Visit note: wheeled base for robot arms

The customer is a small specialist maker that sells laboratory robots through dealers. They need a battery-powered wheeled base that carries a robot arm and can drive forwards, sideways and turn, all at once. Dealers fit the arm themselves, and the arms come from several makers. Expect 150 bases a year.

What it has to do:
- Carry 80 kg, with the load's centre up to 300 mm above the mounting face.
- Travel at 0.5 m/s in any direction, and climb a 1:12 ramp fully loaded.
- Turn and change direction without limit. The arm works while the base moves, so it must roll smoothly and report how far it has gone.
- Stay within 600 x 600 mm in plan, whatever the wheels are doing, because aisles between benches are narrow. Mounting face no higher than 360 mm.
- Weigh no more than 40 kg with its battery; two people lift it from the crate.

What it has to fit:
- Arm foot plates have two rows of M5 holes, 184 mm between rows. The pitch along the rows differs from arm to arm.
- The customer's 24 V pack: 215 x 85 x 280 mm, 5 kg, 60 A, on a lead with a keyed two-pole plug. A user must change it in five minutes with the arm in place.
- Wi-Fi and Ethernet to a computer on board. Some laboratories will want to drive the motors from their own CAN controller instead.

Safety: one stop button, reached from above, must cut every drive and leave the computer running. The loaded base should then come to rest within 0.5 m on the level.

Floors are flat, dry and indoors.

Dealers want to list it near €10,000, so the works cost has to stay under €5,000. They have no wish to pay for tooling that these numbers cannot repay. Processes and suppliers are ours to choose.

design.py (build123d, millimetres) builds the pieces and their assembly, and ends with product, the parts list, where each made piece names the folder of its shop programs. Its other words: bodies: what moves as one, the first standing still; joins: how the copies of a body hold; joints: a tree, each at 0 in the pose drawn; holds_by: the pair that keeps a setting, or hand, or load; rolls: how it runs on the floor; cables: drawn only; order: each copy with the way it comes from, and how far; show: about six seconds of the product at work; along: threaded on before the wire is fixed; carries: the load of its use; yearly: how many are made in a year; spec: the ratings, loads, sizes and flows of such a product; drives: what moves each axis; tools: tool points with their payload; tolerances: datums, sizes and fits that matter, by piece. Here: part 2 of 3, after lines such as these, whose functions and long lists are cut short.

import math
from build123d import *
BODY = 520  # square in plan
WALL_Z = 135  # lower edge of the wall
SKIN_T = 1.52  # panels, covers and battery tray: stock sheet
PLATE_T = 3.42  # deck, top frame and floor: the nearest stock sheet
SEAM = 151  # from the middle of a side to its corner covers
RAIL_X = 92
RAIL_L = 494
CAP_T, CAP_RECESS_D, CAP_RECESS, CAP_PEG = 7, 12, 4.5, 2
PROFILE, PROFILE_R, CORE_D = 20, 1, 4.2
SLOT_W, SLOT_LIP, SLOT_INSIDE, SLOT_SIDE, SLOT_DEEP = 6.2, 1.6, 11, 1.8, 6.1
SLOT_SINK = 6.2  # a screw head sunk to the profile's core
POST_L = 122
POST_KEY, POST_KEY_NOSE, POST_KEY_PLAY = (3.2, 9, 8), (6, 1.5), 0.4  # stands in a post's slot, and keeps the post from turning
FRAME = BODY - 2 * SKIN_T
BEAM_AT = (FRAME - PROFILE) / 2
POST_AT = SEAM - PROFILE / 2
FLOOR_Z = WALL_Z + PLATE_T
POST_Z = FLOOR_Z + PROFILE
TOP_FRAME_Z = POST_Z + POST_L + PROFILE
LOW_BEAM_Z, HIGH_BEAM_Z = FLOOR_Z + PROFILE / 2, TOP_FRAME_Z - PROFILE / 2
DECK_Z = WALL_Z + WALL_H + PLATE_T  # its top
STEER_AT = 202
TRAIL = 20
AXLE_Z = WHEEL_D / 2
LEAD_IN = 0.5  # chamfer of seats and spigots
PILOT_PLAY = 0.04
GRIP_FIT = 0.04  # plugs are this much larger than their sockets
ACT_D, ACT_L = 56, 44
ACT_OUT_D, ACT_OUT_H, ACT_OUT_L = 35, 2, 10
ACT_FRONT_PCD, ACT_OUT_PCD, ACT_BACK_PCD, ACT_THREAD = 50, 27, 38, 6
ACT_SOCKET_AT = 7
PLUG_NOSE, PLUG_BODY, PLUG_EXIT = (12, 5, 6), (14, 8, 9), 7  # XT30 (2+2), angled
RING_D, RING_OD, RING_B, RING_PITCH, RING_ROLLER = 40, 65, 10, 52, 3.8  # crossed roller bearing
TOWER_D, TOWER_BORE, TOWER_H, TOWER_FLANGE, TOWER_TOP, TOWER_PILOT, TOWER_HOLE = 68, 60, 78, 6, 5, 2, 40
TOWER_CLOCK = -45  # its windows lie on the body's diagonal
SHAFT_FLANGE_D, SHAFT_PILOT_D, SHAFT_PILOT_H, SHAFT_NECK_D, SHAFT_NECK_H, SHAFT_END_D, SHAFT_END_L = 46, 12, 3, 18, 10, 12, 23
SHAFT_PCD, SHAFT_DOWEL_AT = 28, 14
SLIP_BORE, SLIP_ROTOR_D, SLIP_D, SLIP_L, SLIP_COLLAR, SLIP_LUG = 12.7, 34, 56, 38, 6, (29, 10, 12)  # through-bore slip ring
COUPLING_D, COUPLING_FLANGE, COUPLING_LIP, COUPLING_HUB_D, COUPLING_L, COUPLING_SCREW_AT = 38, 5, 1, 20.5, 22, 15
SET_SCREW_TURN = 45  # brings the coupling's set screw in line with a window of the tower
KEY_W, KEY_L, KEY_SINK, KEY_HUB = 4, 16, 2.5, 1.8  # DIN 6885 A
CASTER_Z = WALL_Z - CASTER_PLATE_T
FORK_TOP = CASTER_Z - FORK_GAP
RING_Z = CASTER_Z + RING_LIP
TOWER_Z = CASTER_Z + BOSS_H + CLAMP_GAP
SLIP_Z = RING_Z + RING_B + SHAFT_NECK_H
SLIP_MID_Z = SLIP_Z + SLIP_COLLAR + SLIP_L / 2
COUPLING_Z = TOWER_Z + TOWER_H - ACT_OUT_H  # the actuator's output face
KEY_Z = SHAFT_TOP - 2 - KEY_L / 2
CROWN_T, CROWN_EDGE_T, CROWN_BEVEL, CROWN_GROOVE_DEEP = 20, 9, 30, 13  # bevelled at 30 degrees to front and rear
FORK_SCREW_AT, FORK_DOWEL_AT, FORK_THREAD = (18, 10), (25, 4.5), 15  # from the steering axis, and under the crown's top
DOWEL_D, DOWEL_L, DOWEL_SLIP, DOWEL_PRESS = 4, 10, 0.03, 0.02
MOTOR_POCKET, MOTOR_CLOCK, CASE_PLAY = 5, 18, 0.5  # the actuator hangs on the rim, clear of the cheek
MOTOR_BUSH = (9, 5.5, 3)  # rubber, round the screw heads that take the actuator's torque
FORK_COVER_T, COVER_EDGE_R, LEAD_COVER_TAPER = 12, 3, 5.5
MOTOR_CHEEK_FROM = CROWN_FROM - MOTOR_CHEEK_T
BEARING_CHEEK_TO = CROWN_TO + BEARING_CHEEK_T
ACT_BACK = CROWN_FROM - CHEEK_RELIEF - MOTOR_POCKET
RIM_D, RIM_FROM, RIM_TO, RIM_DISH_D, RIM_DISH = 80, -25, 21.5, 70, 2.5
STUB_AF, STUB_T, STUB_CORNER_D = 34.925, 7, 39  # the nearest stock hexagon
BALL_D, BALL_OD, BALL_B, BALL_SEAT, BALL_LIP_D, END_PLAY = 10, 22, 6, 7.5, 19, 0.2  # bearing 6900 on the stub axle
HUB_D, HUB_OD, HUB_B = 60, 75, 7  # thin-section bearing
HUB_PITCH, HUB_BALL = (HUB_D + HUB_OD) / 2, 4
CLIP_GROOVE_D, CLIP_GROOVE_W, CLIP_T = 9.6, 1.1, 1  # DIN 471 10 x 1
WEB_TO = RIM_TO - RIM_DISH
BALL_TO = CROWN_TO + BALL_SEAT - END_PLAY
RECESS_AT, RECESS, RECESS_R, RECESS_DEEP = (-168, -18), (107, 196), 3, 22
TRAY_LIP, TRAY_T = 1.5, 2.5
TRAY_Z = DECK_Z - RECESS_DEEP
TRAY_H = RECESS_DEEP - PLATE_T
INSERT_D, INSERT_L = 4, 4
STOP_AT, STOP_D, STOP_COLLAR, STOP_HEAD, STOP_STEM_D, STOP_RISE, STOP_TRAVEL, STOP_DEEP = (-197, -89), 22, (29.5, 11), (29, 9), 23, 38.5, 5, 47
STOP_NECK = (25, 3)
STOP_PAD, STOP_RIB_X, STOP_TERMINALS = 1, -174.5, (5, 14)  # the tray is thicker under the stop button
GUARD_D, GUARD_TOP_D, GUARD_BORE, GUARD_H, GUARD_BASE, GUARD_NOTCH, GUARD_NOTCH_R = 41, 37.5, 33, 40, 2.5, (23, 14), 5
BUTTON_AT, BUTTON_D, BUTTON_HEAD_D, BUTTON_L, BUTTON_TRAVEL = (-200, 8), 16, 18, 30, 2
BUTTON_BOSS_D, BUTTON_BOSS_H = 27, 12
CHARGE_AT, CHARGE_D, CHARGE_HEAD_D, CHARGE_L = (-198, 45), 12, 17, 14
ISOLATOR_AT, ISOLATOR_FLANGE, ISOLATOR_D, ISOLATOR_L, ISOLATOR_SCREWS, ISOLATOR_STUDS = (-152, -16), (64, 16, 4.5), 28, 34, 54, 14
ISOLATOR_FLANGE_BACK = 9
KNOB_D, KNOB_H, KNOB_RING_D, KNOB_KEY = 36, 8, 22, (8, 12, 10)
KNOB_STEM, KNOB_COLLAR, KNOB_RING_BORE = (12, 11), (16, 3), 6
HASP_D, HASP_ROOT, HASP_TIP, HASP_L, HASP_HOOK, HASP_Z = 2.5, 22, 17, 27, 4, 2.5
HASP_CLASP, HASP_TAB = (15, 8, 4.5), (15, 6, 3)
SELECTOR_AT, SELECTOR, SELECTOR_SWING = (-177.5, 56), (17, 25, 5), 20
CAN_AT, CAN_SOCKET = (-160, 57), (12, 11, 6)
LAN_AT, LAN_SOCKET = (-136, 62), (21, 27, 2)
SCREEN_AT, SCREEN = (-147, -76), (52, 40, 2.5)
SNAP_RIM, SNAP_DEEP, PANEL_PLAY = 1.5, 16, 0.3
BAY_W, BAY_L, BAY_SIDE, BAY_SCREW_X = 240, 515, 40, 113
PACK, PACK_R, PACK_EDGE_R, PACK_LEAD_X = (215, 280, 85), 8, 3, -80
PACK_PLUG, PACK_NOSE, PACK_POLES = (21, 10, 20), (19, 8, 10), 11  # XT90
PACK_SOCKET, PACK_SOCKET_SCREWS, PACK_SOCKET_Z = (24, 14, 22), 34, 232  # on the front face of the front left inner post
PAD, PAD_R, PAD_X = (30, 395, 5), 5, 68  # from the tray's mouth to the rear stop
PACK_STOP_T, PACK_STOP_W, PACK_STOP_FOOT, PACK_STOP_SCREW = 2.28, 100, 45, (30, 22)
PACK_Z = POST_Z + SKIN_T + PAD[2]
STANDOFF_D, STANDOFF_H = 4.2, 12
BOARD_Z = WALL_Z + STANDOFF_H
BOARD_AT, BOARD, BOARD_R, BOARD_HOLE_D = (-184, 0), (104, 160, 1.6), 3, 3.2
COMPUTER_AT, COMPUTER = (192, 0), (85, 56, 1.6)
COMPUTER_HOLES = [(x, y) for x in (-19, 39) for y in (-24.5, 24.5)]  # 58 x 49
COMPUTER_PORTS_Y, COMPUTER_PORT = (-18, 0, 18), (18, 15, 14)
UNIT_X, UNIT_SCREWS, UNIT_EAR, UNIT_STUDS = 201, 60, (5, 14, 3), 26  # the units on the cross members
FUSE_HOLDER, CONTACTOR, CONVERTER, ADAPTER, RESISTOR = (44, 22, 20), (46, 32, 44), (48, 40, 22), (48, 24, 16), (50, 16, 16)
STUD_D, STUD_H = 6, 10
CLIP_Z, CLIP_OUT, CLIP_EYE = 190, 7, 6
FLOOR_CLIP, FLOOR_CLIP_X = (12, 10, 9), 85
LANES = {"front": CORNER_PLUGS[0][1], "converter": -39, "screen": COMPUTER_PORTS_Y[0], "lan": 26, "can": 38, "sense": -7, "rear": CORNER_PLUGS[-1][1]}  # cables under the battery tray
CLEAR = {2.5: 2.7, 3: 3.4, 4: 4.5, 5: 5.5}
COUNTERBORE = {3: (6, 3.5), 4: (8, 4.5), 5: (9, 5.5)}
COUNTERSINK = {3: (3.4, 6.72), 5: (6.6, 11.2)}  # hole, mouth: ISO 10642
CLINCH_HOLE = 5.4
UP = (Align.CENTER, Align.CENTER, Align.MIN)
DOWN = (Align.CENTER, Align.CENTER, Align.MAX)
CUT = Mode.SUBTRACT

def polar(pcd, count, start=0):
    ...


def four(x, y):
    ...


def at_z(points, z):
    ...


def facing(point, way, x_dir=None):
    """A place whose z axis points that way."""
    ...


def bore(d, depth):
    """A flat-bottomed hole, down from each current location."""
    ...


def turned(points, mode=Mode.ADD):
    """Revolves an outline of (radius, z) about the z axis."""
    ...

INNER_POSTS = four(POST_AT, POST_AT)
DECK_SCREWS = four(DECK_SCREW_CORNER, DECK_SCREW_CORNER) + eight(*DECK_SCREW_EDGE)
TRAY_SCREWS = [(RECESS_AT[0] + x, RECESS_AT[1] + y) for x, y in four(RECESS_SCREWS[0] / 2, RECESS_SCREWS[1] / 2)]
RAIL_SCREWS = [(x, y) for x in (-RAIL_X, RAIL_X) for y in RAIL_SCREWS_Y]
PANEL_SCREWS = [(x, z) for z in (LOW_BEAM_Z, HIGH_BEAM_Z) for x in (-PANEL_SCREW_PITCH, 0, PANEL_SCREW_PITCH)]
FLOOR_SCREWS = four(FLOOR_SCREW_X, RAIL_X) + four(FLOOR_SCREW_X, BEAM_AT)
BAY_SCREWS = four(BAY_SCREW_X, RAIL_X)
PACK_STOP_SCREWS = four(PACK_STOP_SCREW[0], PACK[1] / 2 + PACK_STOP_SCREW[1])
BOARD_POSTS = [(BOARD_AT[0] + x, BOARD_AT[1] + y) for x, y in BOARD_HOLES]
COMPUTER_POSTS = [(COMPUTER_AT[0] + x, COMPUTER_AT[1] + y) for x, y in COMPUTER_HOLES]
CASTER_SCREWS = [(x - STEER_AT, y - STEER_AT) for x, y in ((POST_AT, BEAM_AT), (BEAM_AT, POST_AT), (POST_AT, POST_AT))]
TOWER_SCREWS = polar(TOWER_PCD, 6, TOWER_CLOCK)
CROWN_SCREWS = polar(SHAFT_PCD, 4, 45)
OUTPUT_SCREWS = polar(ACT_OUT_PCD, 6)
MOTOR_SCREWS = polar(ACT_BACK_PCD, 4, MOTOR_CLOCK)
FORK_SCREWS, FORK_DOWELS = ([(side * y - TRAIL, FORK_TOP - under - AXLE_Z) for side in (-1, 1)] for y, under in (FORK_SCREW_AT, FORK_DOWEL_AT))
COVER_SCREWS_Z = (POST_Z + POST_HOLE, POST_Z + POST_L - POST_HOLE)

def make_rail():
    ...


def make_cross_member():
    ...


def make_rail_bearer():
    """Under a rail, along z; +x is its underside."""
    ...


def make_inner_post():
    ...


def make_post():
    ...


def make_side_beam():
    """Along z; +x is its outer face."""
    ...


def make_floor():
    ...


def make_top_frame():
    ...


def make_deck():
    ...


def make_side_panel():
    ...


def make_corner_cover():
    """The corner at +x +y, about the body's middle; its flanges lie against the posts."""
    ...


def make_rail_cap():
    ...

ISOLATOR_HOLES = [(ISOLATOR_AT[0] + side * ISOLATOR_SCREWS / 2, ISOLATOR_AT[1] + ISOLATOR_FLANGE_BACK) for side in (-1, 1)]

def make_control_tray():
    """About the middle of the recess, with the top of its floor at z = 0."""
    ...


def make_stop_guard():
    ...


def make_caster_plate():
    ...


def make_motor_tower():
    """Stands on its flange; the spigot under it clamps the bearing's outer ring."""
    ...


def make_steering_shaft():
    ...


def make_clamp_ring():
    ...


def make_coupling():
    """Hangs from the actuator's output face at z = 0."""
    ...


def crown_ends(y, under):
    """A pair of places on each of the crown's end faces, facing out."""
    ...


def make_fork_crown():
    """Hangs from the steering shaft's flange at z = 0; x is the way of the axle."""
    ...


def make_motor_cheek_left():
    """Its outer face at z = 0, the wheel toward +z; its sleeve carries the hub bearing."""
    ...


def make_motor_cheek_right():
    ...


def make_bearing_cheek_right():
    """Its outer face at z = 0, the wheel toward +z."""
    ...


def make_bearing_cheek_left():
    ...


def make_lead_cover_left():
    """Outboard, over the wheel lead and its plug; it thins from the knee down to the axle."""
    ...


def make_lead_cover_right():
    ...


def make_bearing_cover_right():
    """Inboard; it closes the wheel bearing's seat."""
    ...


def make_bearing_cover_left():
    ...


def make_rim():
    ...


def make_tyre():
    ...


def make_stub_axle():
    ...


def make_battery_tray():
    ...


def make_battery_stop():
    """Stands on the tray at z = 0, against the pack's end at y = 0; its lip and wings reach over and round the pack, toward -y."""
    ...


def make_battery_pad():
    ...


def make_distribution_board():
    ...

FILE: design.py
# ================================================================ bought units, drawn to their outside sizes
def make_actuator_case():
    """Front face at z = 0, back toward -z."""
    with BuildPart() as case:
        Cylinder(ACT_D / 2, ACT_L, align=DOWN)
        chamfer(case.edges().filter_by(GeomType.CIRCLE), LEAD_IN)
        for z in (-14, -34):  # seams between gearbox, motor and driver
            turned([(ACT_D / 2 - 0.3, z), (ACT_D / 2, z - 0.3), (ACT_D / 2, z + 0.3)], CUT)
        bore(ACT_OUT_D + 0.1, ACT_OUT_L - ACT_OUT_H)
        with Locations(*polar(ACT_FRONT_PCD, 6), *[facing((x, y, -ACT_L), (0, 0, -1)) for x, y in polar(ACT_BACK_PCD, 4)]):
            bore(3, ACT_THREAD)
        with Locations((0, ACT_SOCKET_AT, -ACT_L), (0, -ACT_SOCKET_AT, -ACT_L)):
            Box(*PLUG_NOSE, align=UP, mode=CUT)
    return case.part


def make_actuator_output():
    with BuildPart() as output:
        with Locations((0, 0, ACT_OUT_H)):
            Cylinder(ACT_OUT_D / 2, ACT_OUT_L, align=DOWN)
        chamfer(output.edges().group_by(Axis.Z)[-1], LEAD_IN)
        with Locations(*at_z(OUTPUT_SCREWS, ACT_OUT_H)):
            bore(3, ACT_THREAD + 1)
    return output.part


def plug(nose, body):
    """Its nose goes down from z = 0."""
    with BuildPart() as part:
        Box(*body, align=UP)
        fillet(part.edges().filter_by(Axis.Z), 1.5)
        Box(nose[0], nose[1] + GRIP_FIT, nose[2], align=DOWN)
    return part.part


def make_actuator_plug():
    return plug(PLUG_NOSE, PLUG_BODY)


def make_battery_plug():
    return plug(PACK_NOSE, PACK_PLUG)


def make_steering_bearing_outer_ring():
    p, h, mid = RING_PITCH / 2 + 0.25, RING_ROLLER * 0.707, RING_B / 2
    with BuildPart() as ring:
        turned([(p, 0), (RING_OD / 2, 0), (RING_OD / 2, RING_B), (p, RING_B), (p, mid + h), (p + h, mid), (p, mid - h)])
        chamfer(ring.edges().filter_by(GeomType.CIRCLE).group_by(SortBy.RADIUS)[-1], LEAD_IN)
    return ring.part


def make_steering_bearing_inner_ring():
    p, h, mid = RING_PITCH / 2, RING_ROLLER * 0.707, RING_B / 2
    with BuildPart() as ring:
        turned([(RING_D / 2, 0), (p - 0.25, 0), (p - 0.25, mid - h), (p, mid - h), (p + h, mid), (p, mid + h), (p - 0.25, mid + h), (p - 0.25, RING_B), (RING_D / 2, RING_B)])
        chamfer(ring.edges().filter_by(GeomType.CIRCLE).group_by(SortBy.RADIUS)[0], LEAD_IN)
    return ring.part


def sleeve(outside, inside, length, edge=0):
    with BuildPart() as part:
        Cylinder(outside / 2, length, align=UP)
        if inside:
            Cylinder(inside / 2, length, align=UP, mode=CUT)
        if edge:
            chamfer(part.edges().filter_by(GeomType.CIRCLE), edge)
    return part.part


def make_wheel_bearing_outer_ring():
    return sleeve(BALL_OD, 13.9, BALL_B, 0.3)


def make_wheel_bearing_inner_ring():
    return sleeve(13.8, BALL_D, BALL_B, 0.3)


def make_hub_bearing_outer_ring():
    with BuildPart() as ring:
        add(sleeve(HUB_OD, HUB_PITCH + 0.1, HUB_B, LEAD_IN))
        with Locations((0, 0, HUB_B / 2)):
            Torus(HUB_PITCH / 2, HUB_BALL / 2 + 0.02, mode=CUT)
    return ring.part


def make_hub_bearing_inner_ring():
    with BuildPart() as ring:
        add(sleeve(HUB_PITCH, HUB_D, HUB_B, LEAD_IN))
        with Locations((0, 0, HUB_B / 2)):
            Torus(HUB_PITCH / 2, HUB_BALL / 2)
    return ring.part


def make_motor_bush():
    return sleeve(MOTOR_BUSH[0] + GRIP_FIT, MOTOR_BUSH[1] - GRIP_FIT, MOTOR_BUSH[2])


def make_slip_ring_rotor():
    with BuildPart() as rotor:
        add(sleeve(SLIP_ROTOR_D, SLIP_BORE, SLIP_COLLAR + SLIP_L, 0.3))
        with Locations(facing((SLIP_ROTOR_D / 2, 0, SLIP_COLLAR / 2), (1, 0, 0))):
            bore(4, SLIP_ROTOR_D / 2)
    return rotor.part


def make_slip_ring_stator():
    """About its middle; the head of a screw in its lug at +x is the peg that stands in the tower's wall."""
    with BuildPart() as stator:
        Box(*SLIP_LUG, align=(Align.MIN, Align.CENTER, Align.CENTER))
        Cylinder(SLIP_D / 2, SLIP_L)
        Cylinder(SLIP_ROTOR_D / 2 + 0.05, SLIP_L, mode=CUT)
        with Locations(facing((SLIP_LUG[0], 0, 0), (1, 0, 0))):
            bore(3, ACT_THREAD + 2)
    return stator.part


def make_battery():
    with BuildPart() as pack:
        Box(*PACK, align=UP)
        fillet(pack.edges().filter_by(Axis.Z), PACK_R)
        fillet(pack.edges().filter_by(Plane.XY), PACK_EDGE_R)
    return pack.part


def eared_unit(size, studs=False, fins=0, screws=UNIT_SCREWS):
    with BuildPart() as unit:
        Box(*size, align=UP)
        fillet(unit.edges().filter_by(Axis.Z), 3)
        with BuildSketch():
            SlotOverall(screws + 2 * UNIT_EAR[0], UNIT_EAR[1])
            with GridLocations(screws, 0, 2, 1):
                Circle(CLEAR[4] / 2, mode=CUT)
        extrude(amount=UNIT_EAR[2])
        with Locations((0, 0, size[2])):
            if studs:
                with GridLocations(UNIT_STUDS, 0, 2, 1):
                    Cylinder(STUD_D / 2, STUD_H, align=UP)
                    Cylinder(STUD_D, STUD_H / 2, align=UP)
            if fins:
                with GridLocations(0, size[1] / (fins + 1), 1, fins):
                    Box(size[0], 2.5, 5, align=DOWN, mode=CUT)
    return unit.part


def make_battery_socket():
    with BuildPart() as socket:
        add(eared_unit(PACK_SOCKET, screws=PACK_SOCKET_SCREWS))
        with Locations((0, 0, PACK_SOCKET[2])):
            Box(*PACK_NOSE, align=DOWN, mode=CUT)
    return socket.part


def make_fuse_holder():
    return eared_unit(FUSE_HOLDER, studs=True)


def make_contactor():
    return eared_unit(CONTACTOR, studs=True)


def make_converter():
    return eared_unit(CONVERTER, fins=6)


def make_brake_resistor():
    return eared_unit(RESISTOR, fins=2)


def make_can_adapter():
    return eared_unit(ADAPTER)


def make_computer():
    with BuildPart() as computer:
        with BuildSketch():
            RectangleRounded(*COMPUTER[:2], 3)
            with Locations(*COMPUTER_HOLES):
                Circle(CLEAR[2.5] / 2, mode=CUT)
        extrude(amount=COMPUTER[2])
        with Locations((0, 0, COMPUTER[2])):
            with Locations(*[((COMPUTER_PORT[0] - COMPUTER[0]) / 2, y) for y in COMPUTER_PORTS_Y]):  # Ethernet and USB
                Box(*COMPUTER_PORT, align=UP)
            with Locations((10, 24.5)):  # pin header
                Box(50, 5, 8, align=UP)
            with Locations((30, -24.5)):  # USB-C supply
                Box(9, 7, 3.2, align=UP)
            with Locations((12, 0)):  # heat sink
                Box(26, 26, 3, align=UP)
                with GridLocations(0, 4.8, 1, 6):
                    Box(26, 2, 10, align=UP)
    return computer.part


def make_cable_clip():
    """Its foot lies in a profile's slot, which runs along x under z = 0; the eye lies across the slot."""
    with BuildPart() as clip:
        Box(12, 10, CLIP_OUT + CLIP_EYE, align=UP)
        fillet(clip.edges().filter_by(Axis.Y).group_by(Axis.Z)[-1], 5)
        Box(12, SLOT_W - 0.2, SLOT_LIP, align=DOWN)
        with Locations((0, 0, -SLOT_LIP)):
            Box(12, 9, 1.5, align=DOWN)
        with Locations(facing((0, 5, CLIP_OUT), (0, 1, 0))):
            bore(CLIP_EYE, 10)
    return clip.part


def make_floor_clip():
    with BuildPart() as clip:
        Box(*FLOOR_CLIP, align=UP)
        fillet(clip.edges().filter_by(Axis.X).group_by(Axis.Z)[-1], 4)
        with Locations((0, 0, FLOOR_CLIP[2] / 2)):
            Cylinder(CLIP_EYE / 2, FLOOR_CLIP[0], rotation=(0, 90, 0), mode=CUT)
    return clip.part


def panel_nut(thread, across, high):
    with BuildPart() as nut:
        with BuildSketch():
            RegularPolygon(across / 2, 6, major_radius=False)
            Circle(thread / 2, mode=CUT)
        extrude(amount=-high)
    return nut.part


def make_stop_body():
    with BuildPart() as body:
        Cylinder(STOP_COLLAR[0] / 2, STOP_COLLAR[1], align=UP)
        fillet(body.edges().group_by(Axis.Z)[-1], 1.2)
        Cylinder(STOP_D / 2, 13, align=DOWN)
        with Locations((0, 0, STOP_COLLAR[1])):
            bore(STOP_STEM_D + 0.2, STOP_TRAVEL + 3)
    return body.part


def make_stop_head():
    with BuildPart() as head:
        with Locations((0, 0, STOP_RISE)):
            Cylinder(STOP_HEAD[0] / 2, STOP_HEAD[1], align=DOWN)
            fillet(head.edges().group_by(Axis.Z)[-1], 3)
            chamfer(head.edges().group_by(Axis.Z)[0], 2)
            Cylinder(STOP_NECK[0] / 2, STOP_HEAD[1] + STOP_NECK[1], align=DOWN)
            Cylinder(STOP_STEM_D / 2, STOP_RISE - STOP_COLLAR[1] + 3, align=DOWN)
            Cone(9, 10.5, 0.6, align=DOWN, mode=CUT)
    return head.part


def make_stop_nut():
    return panel_nut(STOP_D, 26, 6)


def make_stop_contacts():
    with BuildPart() as contacts:
        with Locations((0, 0, -13)):
            Box(STOP_COLLAR[0], STOP_COLLAR[0], 6, align=DOWN)
            with GridLocations(2 * STOP_TERMINALS[0], 0, 2, 1):
                Box(9.7, 38, STOP_DEEP - 13, align=DOWN)
    return contacts.part


def make_button_body():
    with BuildPart() as body:
        Cylinder(BUTTON_HEAD_D / 2, 2, align=UP)
        chamfer(body.edges().group_by(Axis.Z)[-1], 1)
        Cylinder(BUTTON_D / 2, BUTTON_L, align=DOWN)
        with Locations((0, 0, 2)):
            bore(13.1, 6 + BUTTON_TRAVEL)
    return body.part


def make_button_cap():
    with BuildPart() as cap:
        with Locations((0, 0, 2)):
            Cylinder(6.5, 6, align=DOWN)
    return cap.part


def make_button_nut():
    return panel_nut(BUTTON_D, 19, 3)


def make_charge_socket():
    with BuildPart() as socket:  # for a 5.5 x 2.5 barrel plug
        Cylinder(CHARGE_HEAD_D / 2, 2, align=UP)
        chamfer(socket.edges().group_by(Axis.Z)[-1], 0.5)
        Cylinder(CHARGE_D / 2, CHARGE_L, align=DOWN)
        with BuildSketch(Plane.XY.offset(2)):
            Circle(6.3 / 2)
            Circle(2.45 / 2, mode=CUT)
        extrude(amount=-10, mode=CUT)
    return socket.part


def make_charge_nut():
    return panel_nut(CHARGE_D, 14, 4.3)


def make_isolator_body():
    with BuildPart() as body:
        with Locations((0, ISOLATOR_FLANGE_BACK)):
            Box(*ISOLATOR_FLANGE, align=UP)
        fillet(body.edges().filter_by(Axis.Z), 2)
        Cylinder(KNOB_D / 2 - 1, ISOLATOR_FLANGE[2], align=UP)
        Cylinder(ISOLATOR_D / 2, ISOLATOR_L, align=DOWN)
        with Locations((0, 0, -ISOLATOR_L)), GridLocations(0, ISOLATOR_STUDS, 1, 2):
            Cylinder(STUD_D / 2, STUD_H, align=DOWN)
        with Locations((0, 0, ISOLATOR_FLANGE[2])):
            bore(KNOB_STEM[0] + 0.1, KNOB_STEM[1])
            with Locations((0, ISOLATOR_FLANGE_BACK)), GridLocations(ISOLATOR_SCREWS, 0, 2, 1):
                bore(CLEAR[3], ISOLATOR_FLANGE[2])
        with Locations((0, 0, ISOLATOR_FLANGE[2] - KNOB_STEM[1] + KNOB_COLLAR[1] + 0.05)):  # keeps the knob's collar
            bore(KNOB_COLLAR[0] + 0.4, KNOB_COLLAR[1] + 1)
        add(make_isolator_hasp().moved(Pos(0, 0, HASP_Z)), mode=CUT)
    return body.part


def make_isolator_knob():
    with BuildPart() as knob:
        Cylinder(KNOB_D / 2, KNOB_H, align=UP)
        fillet(knob.edges().group_by(Axis.Z)[-1], 1)
        Cylinder(KNOB_STEM[0] / 2, KNOB_STEM[1], align=DOWN)
        with Locations((0, 0, -KNOB_STEM[1])):
            Cylinder(KNOB_COLLAR[0] / 2, KNOB_COLLAR[1], align=UP)
        with Locations((0, 0, KNOB_H)):
            bore(KNOB_RING_D, 1)
            Cylinder(KNOB_RING_BORE / 2, 1, align=DOWN)
            Box(*KNOB_KEY, align=UP)
        chamfer(knob.edges().group_by(Axis.Z)[-1], 1.5)
    return knob.part


def make_isolator_ring():
    """The plate that lies captive under the knob's key."""
    return sleeve(KNOB_RING_D, KNOB_RING_BORE, 1)


def make_isolator_hasp():
    """The wire bail that comes with the switch, with its clasp and finger tab; its ends hook into the flange."""
    y = ISOLATOR_FLANGE_BACK - ISOLATOR_FLANGE[1] / 2
    arm = [(HASP_TIP, -HASP_L), (HASP_ROOT, y - HASP_HOOK), (HASP_ROOT, y + HASP_HOOK), (HASP_ROOT + HASP_HOOK, y + HASP_HOOK)]
    with BuildPart() as hasp:
        with BuildLine() as path:
            FilletPolyline(*[(-u, v) for u, v in arm[::-1]], *arm, radius=HASP_D)
        with BuildSketch(Plane((-arm[-1][0], arm[-1][1], 0), z_dir=(1, 0, 0))):
            Circle(HASP_D / 2)
        sweep(path=path.wire())
        with Locations((0, -HASP_L)):
            Box(*HASP_CLASP)
        with Locations((0, -HASP_L - HASP_CLASP[1] / 2, -HASP_CLASP[2] / 2)):
            Box(HASP_TAB[0], HASP_TAB[1] + 2, 1, align=(Align.CENTER, Align.MAX, Align.MIN))
            with Locations((0, -2)):
                Box(*HASP_TAB, align=(Align.CENTER, Align.MAX, Align.MIN))
    return hasp.part


def snap_in(size, mouth):
    """A panel unit with its rim on z = 0, a mouth in its face and two barbs behind the panel."""
    wide, long = size[0] - 2 * SNAP_RIM, size[1] - 2 * SNAP_RIM
    with BuildPart() as unit:
        Box(*size, align=UP)
        chamfer(unit.edges().group_by(Axis.Z)[-1], 0.6)
        Box(wide, long, SNAP_DEEP, align=DOWN)
        with BuildSketch(Plane.YZ):
            Polygon((long / 2, -TRAY_T), (long / 2, -TRAY_T - 5), (long / 2 + 0.65, -TRAY_T), align=None)
            mirror(about=Plane.YZ)
        extrude(amount=wide / 4, both=True)
        with Locations((0, 0, size[2])):
            Box(*mouth, align=DOWN, mode=CUT)
    return unit.part


def make_selector_housing():
    with BuildPart() as housing:
        add(snap_in(SELECTOR, (11.2, 19, 10)))
        with Locations(facing((6.5, 0, 2), (1, 0, 0))):
            bore(2.1, 13)
    return housing.part


def make_selector_paddle():
    """About its pivot."""
    with BuildPart() as paddle:
        with BuildSketch(Plane.YZ):
            Circle(6.5)
            Polygon((-5, 4), (5, 4), (2.5, 14), (-2.5, 14), align=None)
        extrude(amount=5.5, both=True)
        Cylinder(1, 12.8, rotation=(0, 90, 0))
    return paddle.part


def make_can_socket():
    return snap_in(CAN_SOCKET, (7, 4, 7))


def make_lan_socket():
    return snap_in(LAN_SOCKET, (11.9, 14, 13))  # RJ45


def make_screen():
    return snap_in(SCREEN, (SCREEN[0] - 10, SCREEN[1] - 10, 0.5))


# ================================================================ standard parts
def hex_socket(across, top, depth):
    with BuildSketch(Plane.XY.offset(top)) as hexagon:
        RegularPolygon(across / 2, 6, major_radius=False)
    extrude(hexagon.sketch, amount=-depth, mode=CUT)


def shank(d, length):
    return [(0, -length), (0.38 * d, -length), (d / 2, 0.12 * d - length)]


def cap_screw(d, length):
    """ISO 4762."""
    head, key = {2.5: (4.5, 2), 3: (5.5, 2.5), 4: (7, 3), 5: (8.5, 4)}[d]
    with BuildPart() as screw:
        turned(shank(d, length) + [(d / 2, 0), (head / 2, 0), (head / 2, 0.9 * d), (head / 2 - 0.1 * d, d), (0, d)])
        hex_socket(key, d, 0.55 * d)
    return screw.part


def button_screw(d, length):
    """ISO 7380."""
    head, high, key = {3: (5.7, 1.65, 2), 4: (7.6, 2.2, 2.5), 5: (9.5, 2.75, 3)}[d]
    with BuildPart() as screw:
        with BuildSketch(Plane.XZ):
            with BuildLine():
                Polyline((0.65 * key, high), (0, high), *shank(d, length), (d / 2, 0), (head / 2, 0), (head / 2, 0.15 * high))
                RadiusArc((head / 2, 0.15 * high), (0.65 * key, high), -0.6 * head)
            make_face()
        revolve(axis=Axis.Z)
        hex_socket(key, high, 0.6 * high)
    return screw.part


def flush_screw(d, length):
    """ISO 10642."""
    head, key = COUNTERSINK[d][1], {3: 2, 5: 3}[d]
    with BuildPart() as screw:
        turned(shank(d, length) + [(d / 2, (d - head) / 2), (head / 2, 0), (0, 0)])
        hex_socket(key, 0, 0.44 * d)
    return screw.part


def set_screw(d, length):
    """ISO 4026."""
    with BuildPart() as screw:
        turned(shank(d, length) + [(d / 2, 0), (0, 0)])
        hex_socket(d / 2, 0, d / 2)
    return screw.part


def make_thumb_screw():
    """DIN 464 M4 x 8."""
    head, disc, high, collar = 16, 3.5, 9.5, 8
    with BuildPart() as screw:
        turned(shank(4, 8) + [(2, 0), (collar / 2, 0), (collar / 2, high - disc), (head / 2, high - disc), (head / 2, high), (0, high)])
        with Locations((0, 0, high)), PolarLocations(head / 2, 24):  # straight knurl
            Box(0.6, 0.6, disc, rotation=(0, 0, 45), align=DOWN, mode=CUT)
    return screw.part


def make_post_key():
    """About the post's axis, in its slot at +x; the post's end is at z = 0, and the nose stands above it."""
    (deep, wide, long), (nose, high) = POST_KEY, POST_KEY_NOSE
    outside = (Align.MAX, Align.CENTER)
    with BuildPart() as key:
        with Locations((PROFILE / 2, 0)):
            Box(deep, nose, high, align=(*outside, Align.MIN))
            chamfer(key.edges().group_by(Axis.Z)[-1], LEAD_IN)
            Box(deep, SLOT_W + GRIP_FIT, long, align=(*outside, Align.MAX))
        with Locations((PROFILE / 2 - SLOT_LIP, 0)):
            Box(deep - SLOT_LIP, wide, long, align=(*outside, Align.MAX))
    return key.part


def make_slot_nut(d=4):
    """Slide-in nut: it bears on the lips at z = 0, in a slot along x."""
    with BuildPart() as nut:
        Box(11.5, 10, 3.1, align=DOWN)
        chamfer(nut.edges().filter_by(Axis.X).group_by(Axis.Z)[0], 1)
        Box(11.5, 5.8, 1.3, align=UP)
        Cylinder(d / 2, 10, mode=CUT)
    return nut.part


def make_clinch_nut():
    with BuildPart() as nut:
        turned([(2, -0.9), (CLINCH_HOLE / 2, -0.9), (CLINCH_HOLE / 2, 0), (3.95, 0), (3.95, 2), (2, 2)])
    return nut.part


def make_insert():
    with BuildPart() as insert:
        Cylinder(INSERT_D / 2, INSERT_L, align=DOWN)
        bore(3, INSERT_L)
    return insert.part


def make_key():
    with BuildPart() as key:
        with BuildSketch():
            SlotOverall(KEY_L, KEY_W)
        extrude(amount=KEY_W)
        chamfer(key.edges().filter_by(Axis.Z, reverse=True), 0.2)
    return key.part


def make_circlip():
    inner = CLIP_GROOVE_D / 2
    with BuildPart() as clip:
        with BuildSketch():
            with Locations((0, 0.4)):
                Circle(inner + 1.4)
            with Locations((-2.7, -6), (2.7, -6)):
                RectangleRounded(3, 3.4, 0.5)
                Circle(0.75, mode=CUT)
            Circle(inner, mode=CUT)
            Rectangle(2.4, 10, align=(Align.CENTER, Align.MAX), mode=CUT)
        extrude(amount=CLIP_T)
    return clip.part


# ================================================================ where each copy stands
# Casters: front left, front right, rear right, rear left.
CASTERS = ["front left", "front right", "rear right", "rear left"]
CORNERS = four(STEER_AT, STEER_AT)
HANDS = [1 if x < 0 else -1 for x, _ in CORNERS]  # the x direction that points inboard
LEFT, RIGHT = [0, 3], [1, 2]
QUARTERS = [Rot(0, 0, angle) for angle in (180, 270, 0, 90)]
MOUNTS = [turn * Pos(STEER_AT, STEER_AT) for turn in QUARTERS]
TOWERS = [mount * Rot(0, 0, TOWER_CLOCK) for mount in MOUNTS]  # +y points to the corner
FORKS = [Pos(x, y) * Rot(0, 0, 90 - 90 * hand) for (x, y), hand in zip(CORNERS, HANDS)]
AXLES = [facing((x, y + TRAIL, AXLE_Z), (hand, 0, 0), (0, hand, 0)) for (x, y), hand in zip(CORNERS, HANDS)]
MOTORS = [axle * Rot(0, 0, hand * MOTOR_CLOCK) for axle, hand in zip(AXLES, HANDS)]
SIDES = [Rot(0, 0, angle) for angle in (0, 90, 180, 270)]  # front, right, rear, left
FLIP = Rot(180, 0, 0)
X, Y, Z = (1, 0, 0), (0, 1, 0), (0, 0, 1)


def back(way):
    return tuple(-v for v in way)


def each(frames, *places):
    return [frame * place for frame in frames for place in places]


def up(points, z):
    return [Pos(x, y, z) for x, y in points]


def down(points, z):
    return [Pos(x, y, z) * FLIP for x, y in points]


def on_cheeks(points, *layers):
    """For each caster, the points of a left cheek or their mirror images, at each (place along the axle, turn)."""
    return [axle * Pos(hand * x, y, z) * turn for axle, hand in zip(AXLES, HANDS) for z, turn in layers for x, y in points]


def in_slot(places, grip):
    """The slot nuts of these screws, whose x axes lie along the slots."""
    return [place * Pos(0, 0, -grip - SLOT_LIP) for place in places]


def on_ears(units, apart):
    return each(units, *[Pos(end * apart / 2, 0, UNIT_EAR[2]) for end in (-1, 1)])


def control(point, z=0):
    return [Pos(*point, TRAY_Z + z)]


STEER_MOTOR = Pos(0, 0, TOWER_Z + TOWER_H) * FLIP
MOTOR_PLUG = Pos(0, ACT_SOCKET_AT, -ACT_L) * Rot(0, 180, 0)
WHEEL_MOTOR = Pos(0, 0, ACT_BACK + ACT_L)
COVER_TURN = Rot(0, 180, 0)
UNITS = four(UNIT_X, RAIL_X)  # fuse holder, converter, CAN adapter, contactor
RESISTOR_PLACE = facing((-UNIT_X, -RAIL_X - PROFILE / 2, LOW_BEAM_Z), back(Y))
SOCKET_PLACE = facing((-POST_AT, -SEAM, PACK_SOCKET_Z), back(Y), Z)
CAPS = [facing((x, end * RAIL_L / 2, DECK_Z + PROFILE / 2), (0, end, 0)) for x in (-RAIL_X, RAIL_X) for end in (-1, 1)]
POST_FACES = [facing((end * POST_AT, -BEAM_AT, 0), (-end, 0, 0)) for end in (-1, 1)]

AT = {
    "Floor": [Pos(0, 0, WALL_Z)],
    "Side beam": [side * facing((0, -BEAM_AT, z), X, back(Y)) for z in (LOW_BEAM_Z, HIGH_BEAM_Z) for side in SIDES],
    "Cross member": [facing((0, y, LOW_BEAM_Z), X) for y in (-RAIL_X, RAIL_X)],
    "Rail bearer": [facing((x, 0, HIGH_BEAM_Z), Y, back(Z)) for x in (-RAIL_X, RAIL_X)],
    "Post": each(SIDES, *[facing((end * POST_AT, -BEAM_AT, POST_Z + POST_L / 2), Z, (-end, 0, 0)) for end in (-1, 1)]),
    "Inner post": [facing((x, y, POST_Z + POST_L / 2), Z, (-math.copysign(1, x), 0, 0)) for x, y in INNER_POSTS],
    "Top frame": [Pos(0, 0, TOP_FRAME_Z)],

    "Cross screw": [SIDES[side] * facing((x, SLOT_SINK - FRAME / 2, z), back(Y))
                    for side, z in ((1, LOW_BEAM_Z), (3, LOW_BEAM_Z), (0, HIGH_BEAM_Z), (2, HIGH_BEAM_Z)) for x in (-RAIL_X, RAIL_X)],
    "Top post screw": each(SIDES, *up([(end * POST_AT, -BEAM_AT) for end in (-1, 1)], TOP_FRAME_Z + PLATE_T)),
    "Top inner screw": up(INNER_POSTS, TOP_FRAME_Z + PLATE_T),
    "Floor screw": down(FLOOR_SCREWS, WALL_Z),
    "Caster screw": each(MOUNTS, *down(CASTER_SCREWS[:2], CASTER_Z)),
    "Caster inner screw": each(MOUNTS, *down(CASTER_SCREWS[2:], CASTER_Z)),
    # skin
    "Deck": [Pos(0, 0, DECK_Z - PLATE_T)],
    "Deck screw": up(DECK_SCREWS + TRAY_SCREWS, DECK_Z),
    "Side panel": each(SIDES, facing((0, -FRAME / 2, WALL_Z), back(Y))),
    "Panel screw": each(SIDES, *[facing((x, -BODY / 2, z), back(Y)) for x, z in PANEL_SCREWS]),
    "Corner cover": each(QUARTERS, Pos(0, 0, WALL_Z)),
    "Clinch nut": each(QUARTERS, *[facing(point, way) for z in COVER_SCREWS_Z for point, way in (((SEAM + SKIN_T, BEAM_AT, z), X), ((BEAM_AT, SEAM + SKIN_T, z), Y))]),
    "Cover screw": each(SIDES, *[Pos(0, 0, z) * face * Pos(0, 0, PROFILE / 2 - SLOT_SINK) for face in POST_FACES for z in COVER_SCREWS_Z]),
    "Rail": [facing((x, 0, DECK_Z + PROFILE / 2), Y) for x in (-RAIL_X, RAIL_X)],
    "Rail screw": [facing((x, y, TOP_FRAME_Z - PROFILE + SLOT_SINK), back(Z), Y) for x, y in RAIL_SCREWS],
    "Rail cap": CAPS,
    "Cap screw": each(CAPS, Pos(0, 0, CAP_T - CAP_RECESS)),
    # steering joints
    "Caster plate": each(MOUNTS, Pos(0, 0, CASTER_Z)),
    "Steering bearing outer ring": each(MOUNTS, Pos(0, 0, RING_Z)),
    "Steering bearing inner ring": each(FORKS, Pos(0, 0, RING_Z)),
    "Motor tower": each(TOWERS, Pos(0, 0, TOWER_Z)),
    "Tower screw": each(MOUNTS, *up(TOWER_SCREWS, TOWER_Z + TOWER_FLANGE)),
    "Steering actuator case": each(TOWERS, STEER_MOTOR),
    "Steering actuator output": each(FORKS, STEER_MOTOR),
    "Actuator screw": each(TOWERS, *down(polar(ACT_FRONT_PCD, 6), TOWER_Z + TOWER_H - TOWER_TOP)),
    "Steering plug": each(TOWERS, STEER_MOTOR * MOTOR_PLUG, Rot(0, 0, 180) * STEER_MOTOR * MOTOR_PLUG),
    "Coupling": each(FORKS, Pos(0, 0, COUPLING_Z)),
    "Coupling screw": each(FORKS, *down(OUTPUT_SCREWS, COUPLING_Z - COUPLING_FLANGE)),
    "Coupling set screw": each(FORKS, Rot(0, 0, SET_SCREW_TURN) * facing((0, (SHAFT_END_D - PILOT_PLAY / 2) / 2 + 5, COUPLING_Z - COUPLING_SCREW_AT), Y)),
    "Key": each(FORKS, facing((SHAFT_END_D / 2 - KEY_SINK, 0, KEY_Z), X, Z)),
    "Steering shaft": each(FORKS, Pos(0, 0, FORK_TOP)),
    "Clamp ring": each(FORKS, Pos(0, 0, RING_Z + RING_B)),
    "Slip ring rotor": each(FORKS, Pos(0, 0, SLIP_Z)),
    "Slip ring stator": each(TOWERS, Pos(0, 0, SLIP_MID_Z)),
    "Rotor set screw": each(FORKS, facing(((SLIP_BORE - PILOT_PLAY) / 2 + 10, 0, SLIP_Z + SLIP_COLLAR / 2), X)),
    "Stator screw": each(TOWERS, facing((SLIP_LUG[0], 0, SLIP_MID_Z), X)),
    # forks
    "Fork crown": each(FORKS, Pos(0, 0, FORK_TOP)),
    "Crown screw": each(FORKS, *down(CROWN_SCREWS, FORK_TOP - CROWN_T + COUNTERBORE[5][1])),
    "Dowel": each(FORKS, *[Pos(0, 0, FORK_TOP) * hole * Pos(0, 0, -DOWEL_L / 2) for hole in [Pos(SHAFT_DOWEL_AT, 0), *crown_ends(*FORK_DOWEL_AT)]]),
    "Motor cheek left": [AXLES[k] * Pos(0, 0, MOTOR_CHEEK_FROM) for k in LEFT],
    "Motor cheek right": [AXLES[k] * Pos(0, 0, MOTOR_CHEEK_FROM) for k in RIGHT],
    "Bearing cheek left": [AXLES[k] * Pos(0, 0, BEARING_CHEEK_TO) * COVER_TURN for k in LEFT],
    "Bearing cheek right": [AXLES[k] * Pos(0, 0, BEARING_CHEEK_TO) * COVER_TURN for k in RIGHT],
    "Lead cover left": [AXLES[k] * Pos(0, 0, MOTOR_CHEEK_FROM) for k in LEFT],
    "Lead cover right": [AXLES[k] * Pos(0, 0, MOTOR_CHEEK_FROM) for k in RIGHT],
    "Bearing cover left": [AXLES[k] * Pos(0, 0, BEARING_CHEEK_TO) * COVER_TURN for k in LEFT],
    "Bearing cover right": [AXLES[k] * Pos(0, 0, BEARING_CHEEK_TO) * COVER_TURN for k in RIGHT],
    "Fork screw": on_cheeks(FORK_SCREWS, (MOTOR_CHEEK_FROM - FORK_COVER_T + COUNTERBORE[5][1], FLIP), (BEARING_CHEEK_TO + FORK_COVER_T - COUNTERBORE[5][1], Pos())),
    # wheels
    "Wheel actuator case": each(MOTORS, WHEEL_MOTOR),
    "Wheel actuator output": each(AXLES, WHEEL_MOTOR),
    "Motor screw": on_cheeks(MOTOR_SCREWS, (ACT_BACK, FLIP)),
    "Motor bush": on_cheeks(MOTOR_SCREWS, (ACT_BACK - CASE_PLAY - MOTOR_BUSH[2], Pos())),
    "Wheel plug": each(MOTORS, WHEEL_MOTOR * MOTOR_PLUG),
    "Rim": AXLES,
    "Tyre": AXLES,
    "Hub bearing outer ring": each(AXLES, Pos(0, 0, RIM_FROM)),
    "Hub bearing inner ring": each(AXLES, Pos(0, 0, RIM_FROM)),
    "Stub axle": each(AXLES, Pos(0, 0, WEB_TO)),
    "Hub screw": each(AXLES, *up(OUTPUT_SCREWS, WEB_TO + STUB_T - COUNTERBORE[3][1])),
    "Wheel bearing outer ring": each(AXLES, Pos(0, 0, BALL_TO - BALL_B)),
    "Wheel bearing inner ring": each(AXLES, Pos(0, 0, BALL_TO - BALL_B)),
    "Circlip": each(AXLES, Pos(0, 0, BALL_TO)),
    # control recess
    "Control tray": control(RECESS_AT),
    "Insert": up(TRAY_SCREWS, TRAY_Z + TRAY_H) + up(ISOLATOR_HOLES, TRAY_Z),
    "Stop guard": control(STOP_AT),
    "Stop body": control(STOP_AT, GUARD_BASE),
    "Stop head": control(STOP_AT, GUARD_BASE),
    "Stop nut": control(STOP_AT, -TRAY_T - STOP_PAD),
    "Stop contacts": control(STOP_AT, GUARD_BASE),
    "Button body": control(BUTTON_AT, BUTTON_BOSS_H),
    "Button cap": control(BUTTON_AT, BUTTON_BOSS_H),
    "Button nut": control(BUTTON_AT, -TRAY_T),
    "Charge socket": control(CHARGE_AT),
    "Charge nut": control(CHARGE_AT, -TRAY_T),
    "Isolator body": control(ISOLATOR_AT),
    "Isolator knob": control(ISOLATOR_AT, ISOLATOR_FLANGE[2]),
    "Isolator ring": control(ISOLATOR_AT, ISOLATOR_FLANGE[2] + KNOB_H - 1),
    "Isolator hasp": control(ISOLATOR_AT, HASP_Z),
    "Isolator screw": up(ISOLATOR_HOLES, TRAY_Z + ISOLATOR_FLANGE[2]),
    "Selector housing": control(SELECTOR_AT),
    "Selector paddle": each(control(SELECTOR_AT, 2), Rot(-SELECTOR_SWING / 2, 0, 0)),
    "CAN socket": control(CAN_AT),
    "LAN socket": control(LAN_AT),
    "Screen": control(SCREEN_AT),
    # supply and boards
    "Battery tray": [Pos(0, 0, POST_Z)],
    "Bay screw": up(BAY_SCREWS, POST_Z + SKIN_T),
    "Tray nut": down(PACK_STOP_SCREWS, POST_Z),
    "Battery pad": up([(x, (PAD[1] - BAY_L) / 2) for x in (-PAD_X, PAD_X)], POST_Z + SKIN_T),
    "Battery": [Pos(0, 0, PACK_Z)],
    "Battery stop": each([SIDES[2], SIDES[0]], Pos(0, PACK[1] / 2, POST_Z + SKIN_T)),  # front, rear
    "Thumb screw": up(PACK_STOP_SCREWS[:2], POST_Z + SKIN_T + PACK_STOP_T),
    "Stop screw": up(PACK_STOP_SCREWS[2:], POST_Z + SKIN_T + PACK_STOP_T),
    "Battery socket": [SOCKET_PLACE],
    "Socket screw": on_ears([SOCKET_PLACE], PACK_SOCKET_SCREWS),
    "Battery plug": [SOCKET_PLACE * Pos(0, 0, PACK_SOCKET[2])],
    "Board standoff": up(BOARD_POSTS, WALL_Z),
    "Distribution board": up([BOARD_AT], BOARD_Z),
    "Board screw": up(BOARD_POSTS, BOARD_Z + BOARD[2]),
    "Computer standoff": up(COMPUTER_POSTS, WALL_Z),
    "Computer": up([COMPUTER_AT], BOARD_Z),
    "Computer screw": up(COMPUTER_POSTS, BOARD_Z + COMPUTER[2]),
    "Fuse holder": up(UNITS[0:1], POST_Z),
    "Converter": up(UNITS[1:2], POST_Z),
    "CAN adapter": up(UNITS[2:3], POST_Z),
    "Contactor": up(UNITS[3:4], POST_Z),
    "Brake resistor": [RESISTOR_PLACE],
    "Unit screw": on_ears(up(UNITS, POST_Z) + [RESISTOR_PLACE], UNIT_SCREWS),
    "Floor clip": up([(side * FLOOR_CLIP_X, lane) for side in (-1, 1) for lane in LANES.values()], FLOOR_Z),
    "Cable clip": [facing((math.copysign(SEAM, x), y, CLIP_Z), (math.copysign(1, x), 0, 0), Z) for x, y in INNER_POSTS],
}
AT["Panel nut"] = in_slot(AT["Panel screw"], SKIN_T)
AT["Rail nut"] = in_slot(AT["Rail screw"], PROFILE - SLOT_SINK + 2 * PLATE_T)
AT["Socket nut"] = in_slot(AT["Socket screw"], UNIT_EAR[2])
AT["Post key"] = [key for name, length in (("Post", POST_L), ("Inner post", POST_L + 2 * PROFILE))
                  for key in each(AT[name], Pos(0, 0, length / 2), Pos(0, 0, -length / 2) * FLIP)]
AT["Cross member nut"] = in_slot(AT["Floor screw"], PLATE_T) + in_slot(AT["Bay screw"], SKIN_T) + in_slot(AT["Unit screw"], UNIT_EAR[2])


def placed(name, piece):
    return [place * piece for place in AT[name]]


if __name__ == "__main__":
    assembly = Compound(children=[
        *placed("Floor", make_floor()),  # Floor
        *placed("Side beam", make_side_beam()),  # Side beam
        *placed("Cross member", make_cross_member()),  # Cross member
        *placed("Rail bearer", make_rail_bearer()),  # Rail bearer
        *placed("Post", make_post()),  # Post
        *placed("Inner post", make_inner_post()),  # Inner post
        *placed("Post key", make_post_key()),  # Post key
        *placed("Top frame", make_top_frame()),  # Top frame
        *placed("Cross screw", cap_screw(5, 25)),  # Cross screw
        *placed("Top post screw", flush_screw(5, 35)),  # Top post screw
        *placed("Top inner screw", flush_screw(5, 16)),  # Top inner screw
        *placed("Floor screw", button_screw(4, 8)),  # Floor screw
        *placed("Caster screw", button_screw(5, 40)),  # Caster screw
        *placed("Caster inner screw", button_screw(5, 20)),  # Caster inner screw
        *placed("Cross member nut", make_slot_nut()),  # Cross member nut
        *placed("Deck", make_deck()),  # Deck
        *placed("Deck screw", flush_screw(3, 8)),  # Deck screw
        *placed("Side panel", make_side_panel()),  # Side panel
        *placed("Panel screw", button_screw(4, 6)),  # Panel screw
        *placed("Panel nut", make_slot_nut()),  # Panel nut
        *placed("Corner cover", make_corner_cover()),  # Corner cover
        *placed("Clinch nut", make_clinch_nut()),  # Clinch nut
        *placed("Cover screw", cap_screw(4, 20)),  # Cover screw
        *placed("Rail", make_rail()),  # Rail
        *placed("Rail screw", cap_screw(5, 25)),  # Rail screw
        *placed("Rail nut", make_slot_nut(5)),  # Rail nut
        *placed("Rail cap", make_rail_cap()),  # Rail cap
        *placed("Cap screw", cap_screw(5, 12)),  # Cap screw
        *placed("Caster plate", make_caster_plate()),  # Caster plate
        *placed("Steering bearing outer ring", make_steering_bearing_outer_ring()),  # Steering bearing outer ring
        *placed("Steering bearing inner ring", make_steering_bearing_inner_ring()),  # Steering bearing inner ring
        *placed("Motor tower", make_motor_tower()),  # Motor tower
        *placed("Tower screw", cap_screw(4, 14)),  # Tower screw
        *placed("Steering actuator case", make_actuator_case()),  # Steering actuator case
        *placed("Steering actuator output", make_actuator_output()),  # Steering actuator output
        *placed("Actuator screw", cap_screw(3, 10)),  # Actuator screw
        *placed("Steering plug", make_actuator_plug()),  # Steering plug
        *placed("Coupling", make_coupling()),  # Coupling
        *placed("Coupling screw", cap_screw(3, 10)),  # Coupling screw
        *placed("Coupling set screw", set_screw(4, 5)),  # Coupling set screw
        *placed("Key", make_key()),  # Key
        *placed("Steering shaft", make_steering_shaft()),  # Steering shaft
        *placed("Clamp ring", make_clamp_ring()),  # Clamp ring
        *placed("Slip ring rotor", make_slip_ring_rotor()),  # Slip ring rotor
        *placed("Slip ring stator", make_slip_ring_stator()),  # Slip ring stator
        *placed("Rotor set screw", set_screw(4, 10)),  # Rotor set screw
        *placed("Stator screw", cap_screw(3, 6)),  # Stator screw
        *placed("Fork crown", make_fork_crown()),  # Fork crown
        *placed("Crown screw", cap_screw(5, 40)),  # Crown screw
        *placed("Dowel", sleeve(DOWEL_D, 0, DOWEL_L, 0.4)),  # Dowel
        *placed("Motor cheek left", make_motor_cheek_left()),  # Motor cheek left
        *placed("Motor cheek right", make_motor_cheek_right()),  # Motor cheek right
        *placed("Bearing cheek left", make_bearing_cheek_left()),  # Bearing cheek left
        *placed("Bearing cheek right", make_bearing_cheek_right()),  # Bearing cheek right
        *placed("Lead cover left", make_lead_cover_left()),  # Lead cover left
        *placed("Lead cover right", make_lead_cover_right()),  # Lead cover right
        *placed("Bearing cover left", make_bearing_cover_left()),  # Bearing cover left
        *placed("Bearing cover right", make_bearing_cover_right()),  # Bearing cover right
        *placed("Fork screw", cap_screw(5, 30)),  # Fork screw
        *placed("Wheel actuator case", make_actuator_case()),  # Wheel actuator case
        *placed("Wheel actuator output", make_actuator_output()),  # Wheel actuator output
        *placed("Motor screw", cap_screw(3, 5)),  # Motor screw
        *placed("Motor bush", make_motor_bush()),  # Motor bush
        *placed("Wheel plug", make_actuator_plug()),  # Wheel plug
        *placed("Rim", make_rim()),  # Rim
        *placed("Tyre", make_tyre()),  # Tyre
        *placed("Hub bearing outer ring", make_hub_bearing_outer_ring()),  # Hub bearing outer ring
        *placed("Hub bearing inner ring", make_hub_bearing_inner_ring()),  # Hub bearing inner ring
        *placed("Stub axle", make_stub_axle()),  # Stub axle
        *placed("Hub screw", cap_screw(3, 12)),  # Hub screw
        *placed("Wheel bearing outer ring", make_wheel_bearing_outer_ring()),  # Wheel bearing outer ring
        *placed("Wheel bearing inner ring", make_wheel_bearing_inner_ring()),  # Wheel bearing inner ring
        *placed("Circlip", make_circlip()),  # Circlip
        *placed("Control tray", make_control_tray()),  # Control tray
        *placed("Insert", make_insert()),  # Insert
        *placed("Stop guard", make_stop_guard()),  # Stop guard
        *placed("Stop body", make_stop_body()),  # Stop body
        *placed("Stop head", make_stop_head()),  # Stop head
        *placed("Stop nut", make_stop_nut()),  # Stop nut
        *placed("Stop contacts", make_stop_contacts()),  # Stop contacts
        *placed("Button body", make_button_body()),  # Button body
        *placed("Button cap", make_button_cap()),  # Button cap
        *placed("Button nut", make_button_nut()),  # Button nut
        *placed("Charge socket", make_charge_socket()),  # Charge socket
        *placed("Charge nut", make_charge_nut()),  # Charge nut
        *placed("Isolator body", make_isolator_body()),  # Isolator body
        *placed("Isolator knob", make_isolator_knob()),  # Isolator knob
        *placed("Isolator ring", make_isolator_ring()),  # Isolator ring
        *placed("Isolator hasp", make_isolator_hasp()),  # Isolator hasp
        *placed("Isolator screw", button_screw(3, 10)),  # Isolator screw
        *placed("Selector housing", make_selector_housing()),  # Selector housing
        *placed("Selector paddle", make_selector_paddle()),  # Selector paddle
        *placed("CAN socket", make_can_socket()),  # CAN socket
        *placed("LAN socket", make_lan_socket()),  # LAN socket
        *placed("Screen", make_screen()),  # Screen
        *placed("Battery tray", make_battery_tray()),  # Battery tray
        *placed("Bay screw", button_screw(4, 6)),  # Bay screw
        *placed("Tray nut", make_clinch_nut()),  # Tray nut
        *placed("Battery pad", make_battery_pad()),  # Battery pad
        *placed("Battery", make_battery()),  # Battery
        *placed("Battery stop", make_battery_stop()),  # Battery stop
        *placed("Thumb screw", make_thumb_screw()),  # Thumb screw
        *placed("Stop screw", button_screw(4, 8)),  # Stop screw
        *placed("Battery socket", make_battery_socket()),  # Battery socket
        *placed("Socket screw", button_screw(4, 8)),  # Socket screw
        *placed("Socket nut", make_slot_nut()),  # Socket nut
        *placed("Battery plug", make_battery_plug()),  # Battery plug
        *placed("Board standoff", sleeve(STANDOFF_D, 3, STANDOFF_H)),  # Board standoff
        *placed("Distribution board", make_distribution_board()),  # Distribution board
        *placed("Board screw", cap_screw(3, 8)),  # Board screw
        *placed("Computer standoff", sleeve(STANDOFF_D, 2.5, STANDOFF_H)),  # Computer standoff
        *placed("Computer", make_computer()),  # Computer
        *placed("Computer screw", cap_screw(2.5, 6)),  # Computer screw
        *placed("Fuse holder", make_fuse_holder()),  # Fuse holder
        *placed("Converter", make_converter()),  # Converter
        *placed("CAN adapter", make_can_adapter()),  # CAN adapter
        *placed("Contactor", make_contactor()),  # Contactor
        *placed("Brake resistor", make_brake_resistor()),  # Brake resistor
        *placed("Unit screw", button_screw(4, 8)),  # Unit screw
        *placed("Floor clip", make_floor_clip()),  # Floor clip
        *placed("Cable clip", make_cable_clip()),  # Cable clip
    ])


# ================================================================ the product
def copies(name, which=None):
    return [f"{name}-{i + 1}" for i in (range(len(AT[name])) if which is None else which)]


def share(name, k):
    """The copies that belong to caster, side or corner k."""
    if name not in AT:  # a handed piece
        return [f"{name} left-{LEFT.index(k) + 1}" if k in LEFT else f"{name} right-{RIGHT.index(k) + 1}"]
    count = len(AT[name]) // 4
    return copies(name, range(k * count, (k + 1) * count))


def shares(k, *names):
    return [copy for name in names for copy in share(name, k)]


def axis_of(copy, axis="z_dir"):
    name, number = copy.rsplit("-", 1)
    return tuple(round(v, 4) + 0.0 for v in getattr(Plane(AT[name][int(number) - 1]), axis))


def put(names, way=None, travel=40):
    return [{"put": list(names), "from": way, "travel": travel} if way else {"put": list(names)}]


def drive(names, travel=45, axis="z_dir"):
    """Puts each copy in along its own axis, one step for each direction."""
    ways = {axis_of(copy, axis): None for copy in names}
    return [step for way in ways for step in put([c for c in names if axis_of(c, axis) == way], way, travel)]


def group(name, steps, way, travel):
    return [{"group": name, "steps": steps}] + put([f"@{name}"], way, travel)


def caster_steps(k):
    """The slip ring's plug is dropped through the steering bearing before the shaft goes in, and through the motor cheek before that goes home."""
    inboard, outboard = (HANDS[k], 0, 0), (-HANDS[k], 0, 0)
    motor_cheek = put(share("Motor cheek", k)) + put(share("Motor bush", k), inboard, 20)
    wheel = (put(share("Rim", k)) + [{"put": share("Tyre", k), "in_place": "poured"}]
             + put(shares(k, "Hub bearing outer ring", "Hub bearing inner ring"), outboard, 15)
             + put(shares(k, "Wheel actuator case", "Wheel actuator output"), outboard, 60) + put(share("Stub axle", k), inboard) + drive(shares(k, "Hub screw", "Motor screw"))
             + put(shares(k, "Wheel bearing outer ring", "Wheel bearing inner ring"), inboard, 15) + drive(share("Circlip", k), 15)
             + group(f"motor cheek {k + 1}", motor_cheek, outboard, 25))
    head = (put(shares(k, "Steering actuator case", "Steering actuator output")) + put(share("Coupling", k), back(Z)) + drive(share("Coupling screw", k))
            + put(share("Motor tower", k), back(Z), 100) + drive(share("Actuator screw", k), 95))
    crown = put(share("Fork crown", k)) + drive(share("Dowel", k), 15)
    return (put(share("Caster plate", k)) + put(shares(k, "Steering bearing outer ring", "Steering bearing inner ring"), Z)
            + put(share("Steering shaft", k), back(Z), 110) + put(share("Clamp ring", k), Z, 90)
            + group(f"crown {k + 1}", crown, back(Z), 30) + drive(share("Crown screw", k), 50)
            + put(shares(k, "Slip ring rotor", "Slip ring stator"), Z, 80) + drive(share("Rotor set screw", k), 30) + drive(share("Key", k), 15)
            + group(f"steering head {k + 1}", head, Z, 90) + drive(share("Tower screw", k), 130) + drive(shares(k, "Stator screw", "Coupling set screw"))
            + group(f"wheel unit {k + 1}", wheel, outboard, 100) + put(share("Bearing cheek", k), inboard) + drive(share("Wheel plug", k), 25)
            + put(share("Lead cover", k), outboard, 25) + put(share("Bearing cover", k), inboard, 25) + drive(share("Fork screw", k)))


def beam_nuts(row, sides=range(4)):
    return [step for k in sides for step in drive(share("Panel nut", k)[3 * row:3 * row + 3], 2 * SEAM, "x_dir")]


def keyed_posts(name, screws):
    """Each post gets its two keys, goes under the top frame and is screwed before the next."""
    return [step for post, screw in zip(copies(name), copies(screws))
            for step in group(post.lower(), put([post]) + drive(POST_KEYS[post], 15), back(Z), 20) + drive([screw])]


def cover_screws(k):
    """In through the open side, then along the side into each post."""
    screws, outward = share("Cover screw", k), Vector(axis_of(f"Side panel-{k + 1}"))
    return [{"put": pair, "path": [tuple(30 * Vector(axis_of(pair[0]))), tuple(40 * outward)]} for pair in (screws[:2], screws[2:])]


CONTROL_STEPS = (
    put(["Control tray-1"]) + drive(copies("Insert"), 15) + put(["Stop guard-1"], Z) + put(["Stop body-1", "Stop head-1"], Z, 60)
    + put(["Button body-1", "Button cap-1"], Z, 60) + put(["Charge socket-1"], Z) + put(["Stop nut-1", "Button nut-1", "Charge nut-1"], back(Z))
    + put(["Stop contacts-1"], back(Z)) + put(["Isolator body-1", "Isolator knob-1", "Isolator ring-1", "Isolator hasp-1"], Z, 70) + drive(copies("Isolator screw"))
    + put(["Selector housing-1", "Selector paddle-1"], Z) + put(["CAN socket-1", "LAN socket-1", "Screen-1"], Z))
POST_KEYS = {post: copies("Post key", (2 * i, 2 * i + 1)) for i, post in enumerate(copies("Post") + copies("Inner post"))}
HIGH_BEAMS = copies("Side beam")[4:]
# The cage is built on its head, and then set on the floor by its keys: it stands square before the casters go in.
CAGE_STEPS = (
    put(["Top frame-1"]) + group("ladder", put(copies("Rail bearer")) + put(HIGH_BEAMS[::2], back(Z)) + beam_nuts(1, (0, 2)) + drive(copies("Cross screw")[4:]), back(Z), 30)
    + put(HIGH_BEAMS[1::2], back(Z)) + beam_nuts(1, (1, 3)) + keyed_posts("Inner post", "Top inner screw")
    + put(copies("Cable clip") + copies("Socket nut"), back(Z), POST_L) + drive(["Battery socket-1"]) + drive(copies("Socket screw")) + keyed_posts("Post", "Top post screw"))
BAY_STEPS = put(["Battery tray-1"]) + drive(copies("Tray nut"), 10) + put(copies("Battery pad"), Z)
RAIL_STEPS = put(copies("Rail")) + drive(copies("Rail nut"), RAIL_L, "x_dir") + drive(copies("Rail cap")) + drive(copies("Cap screw"))
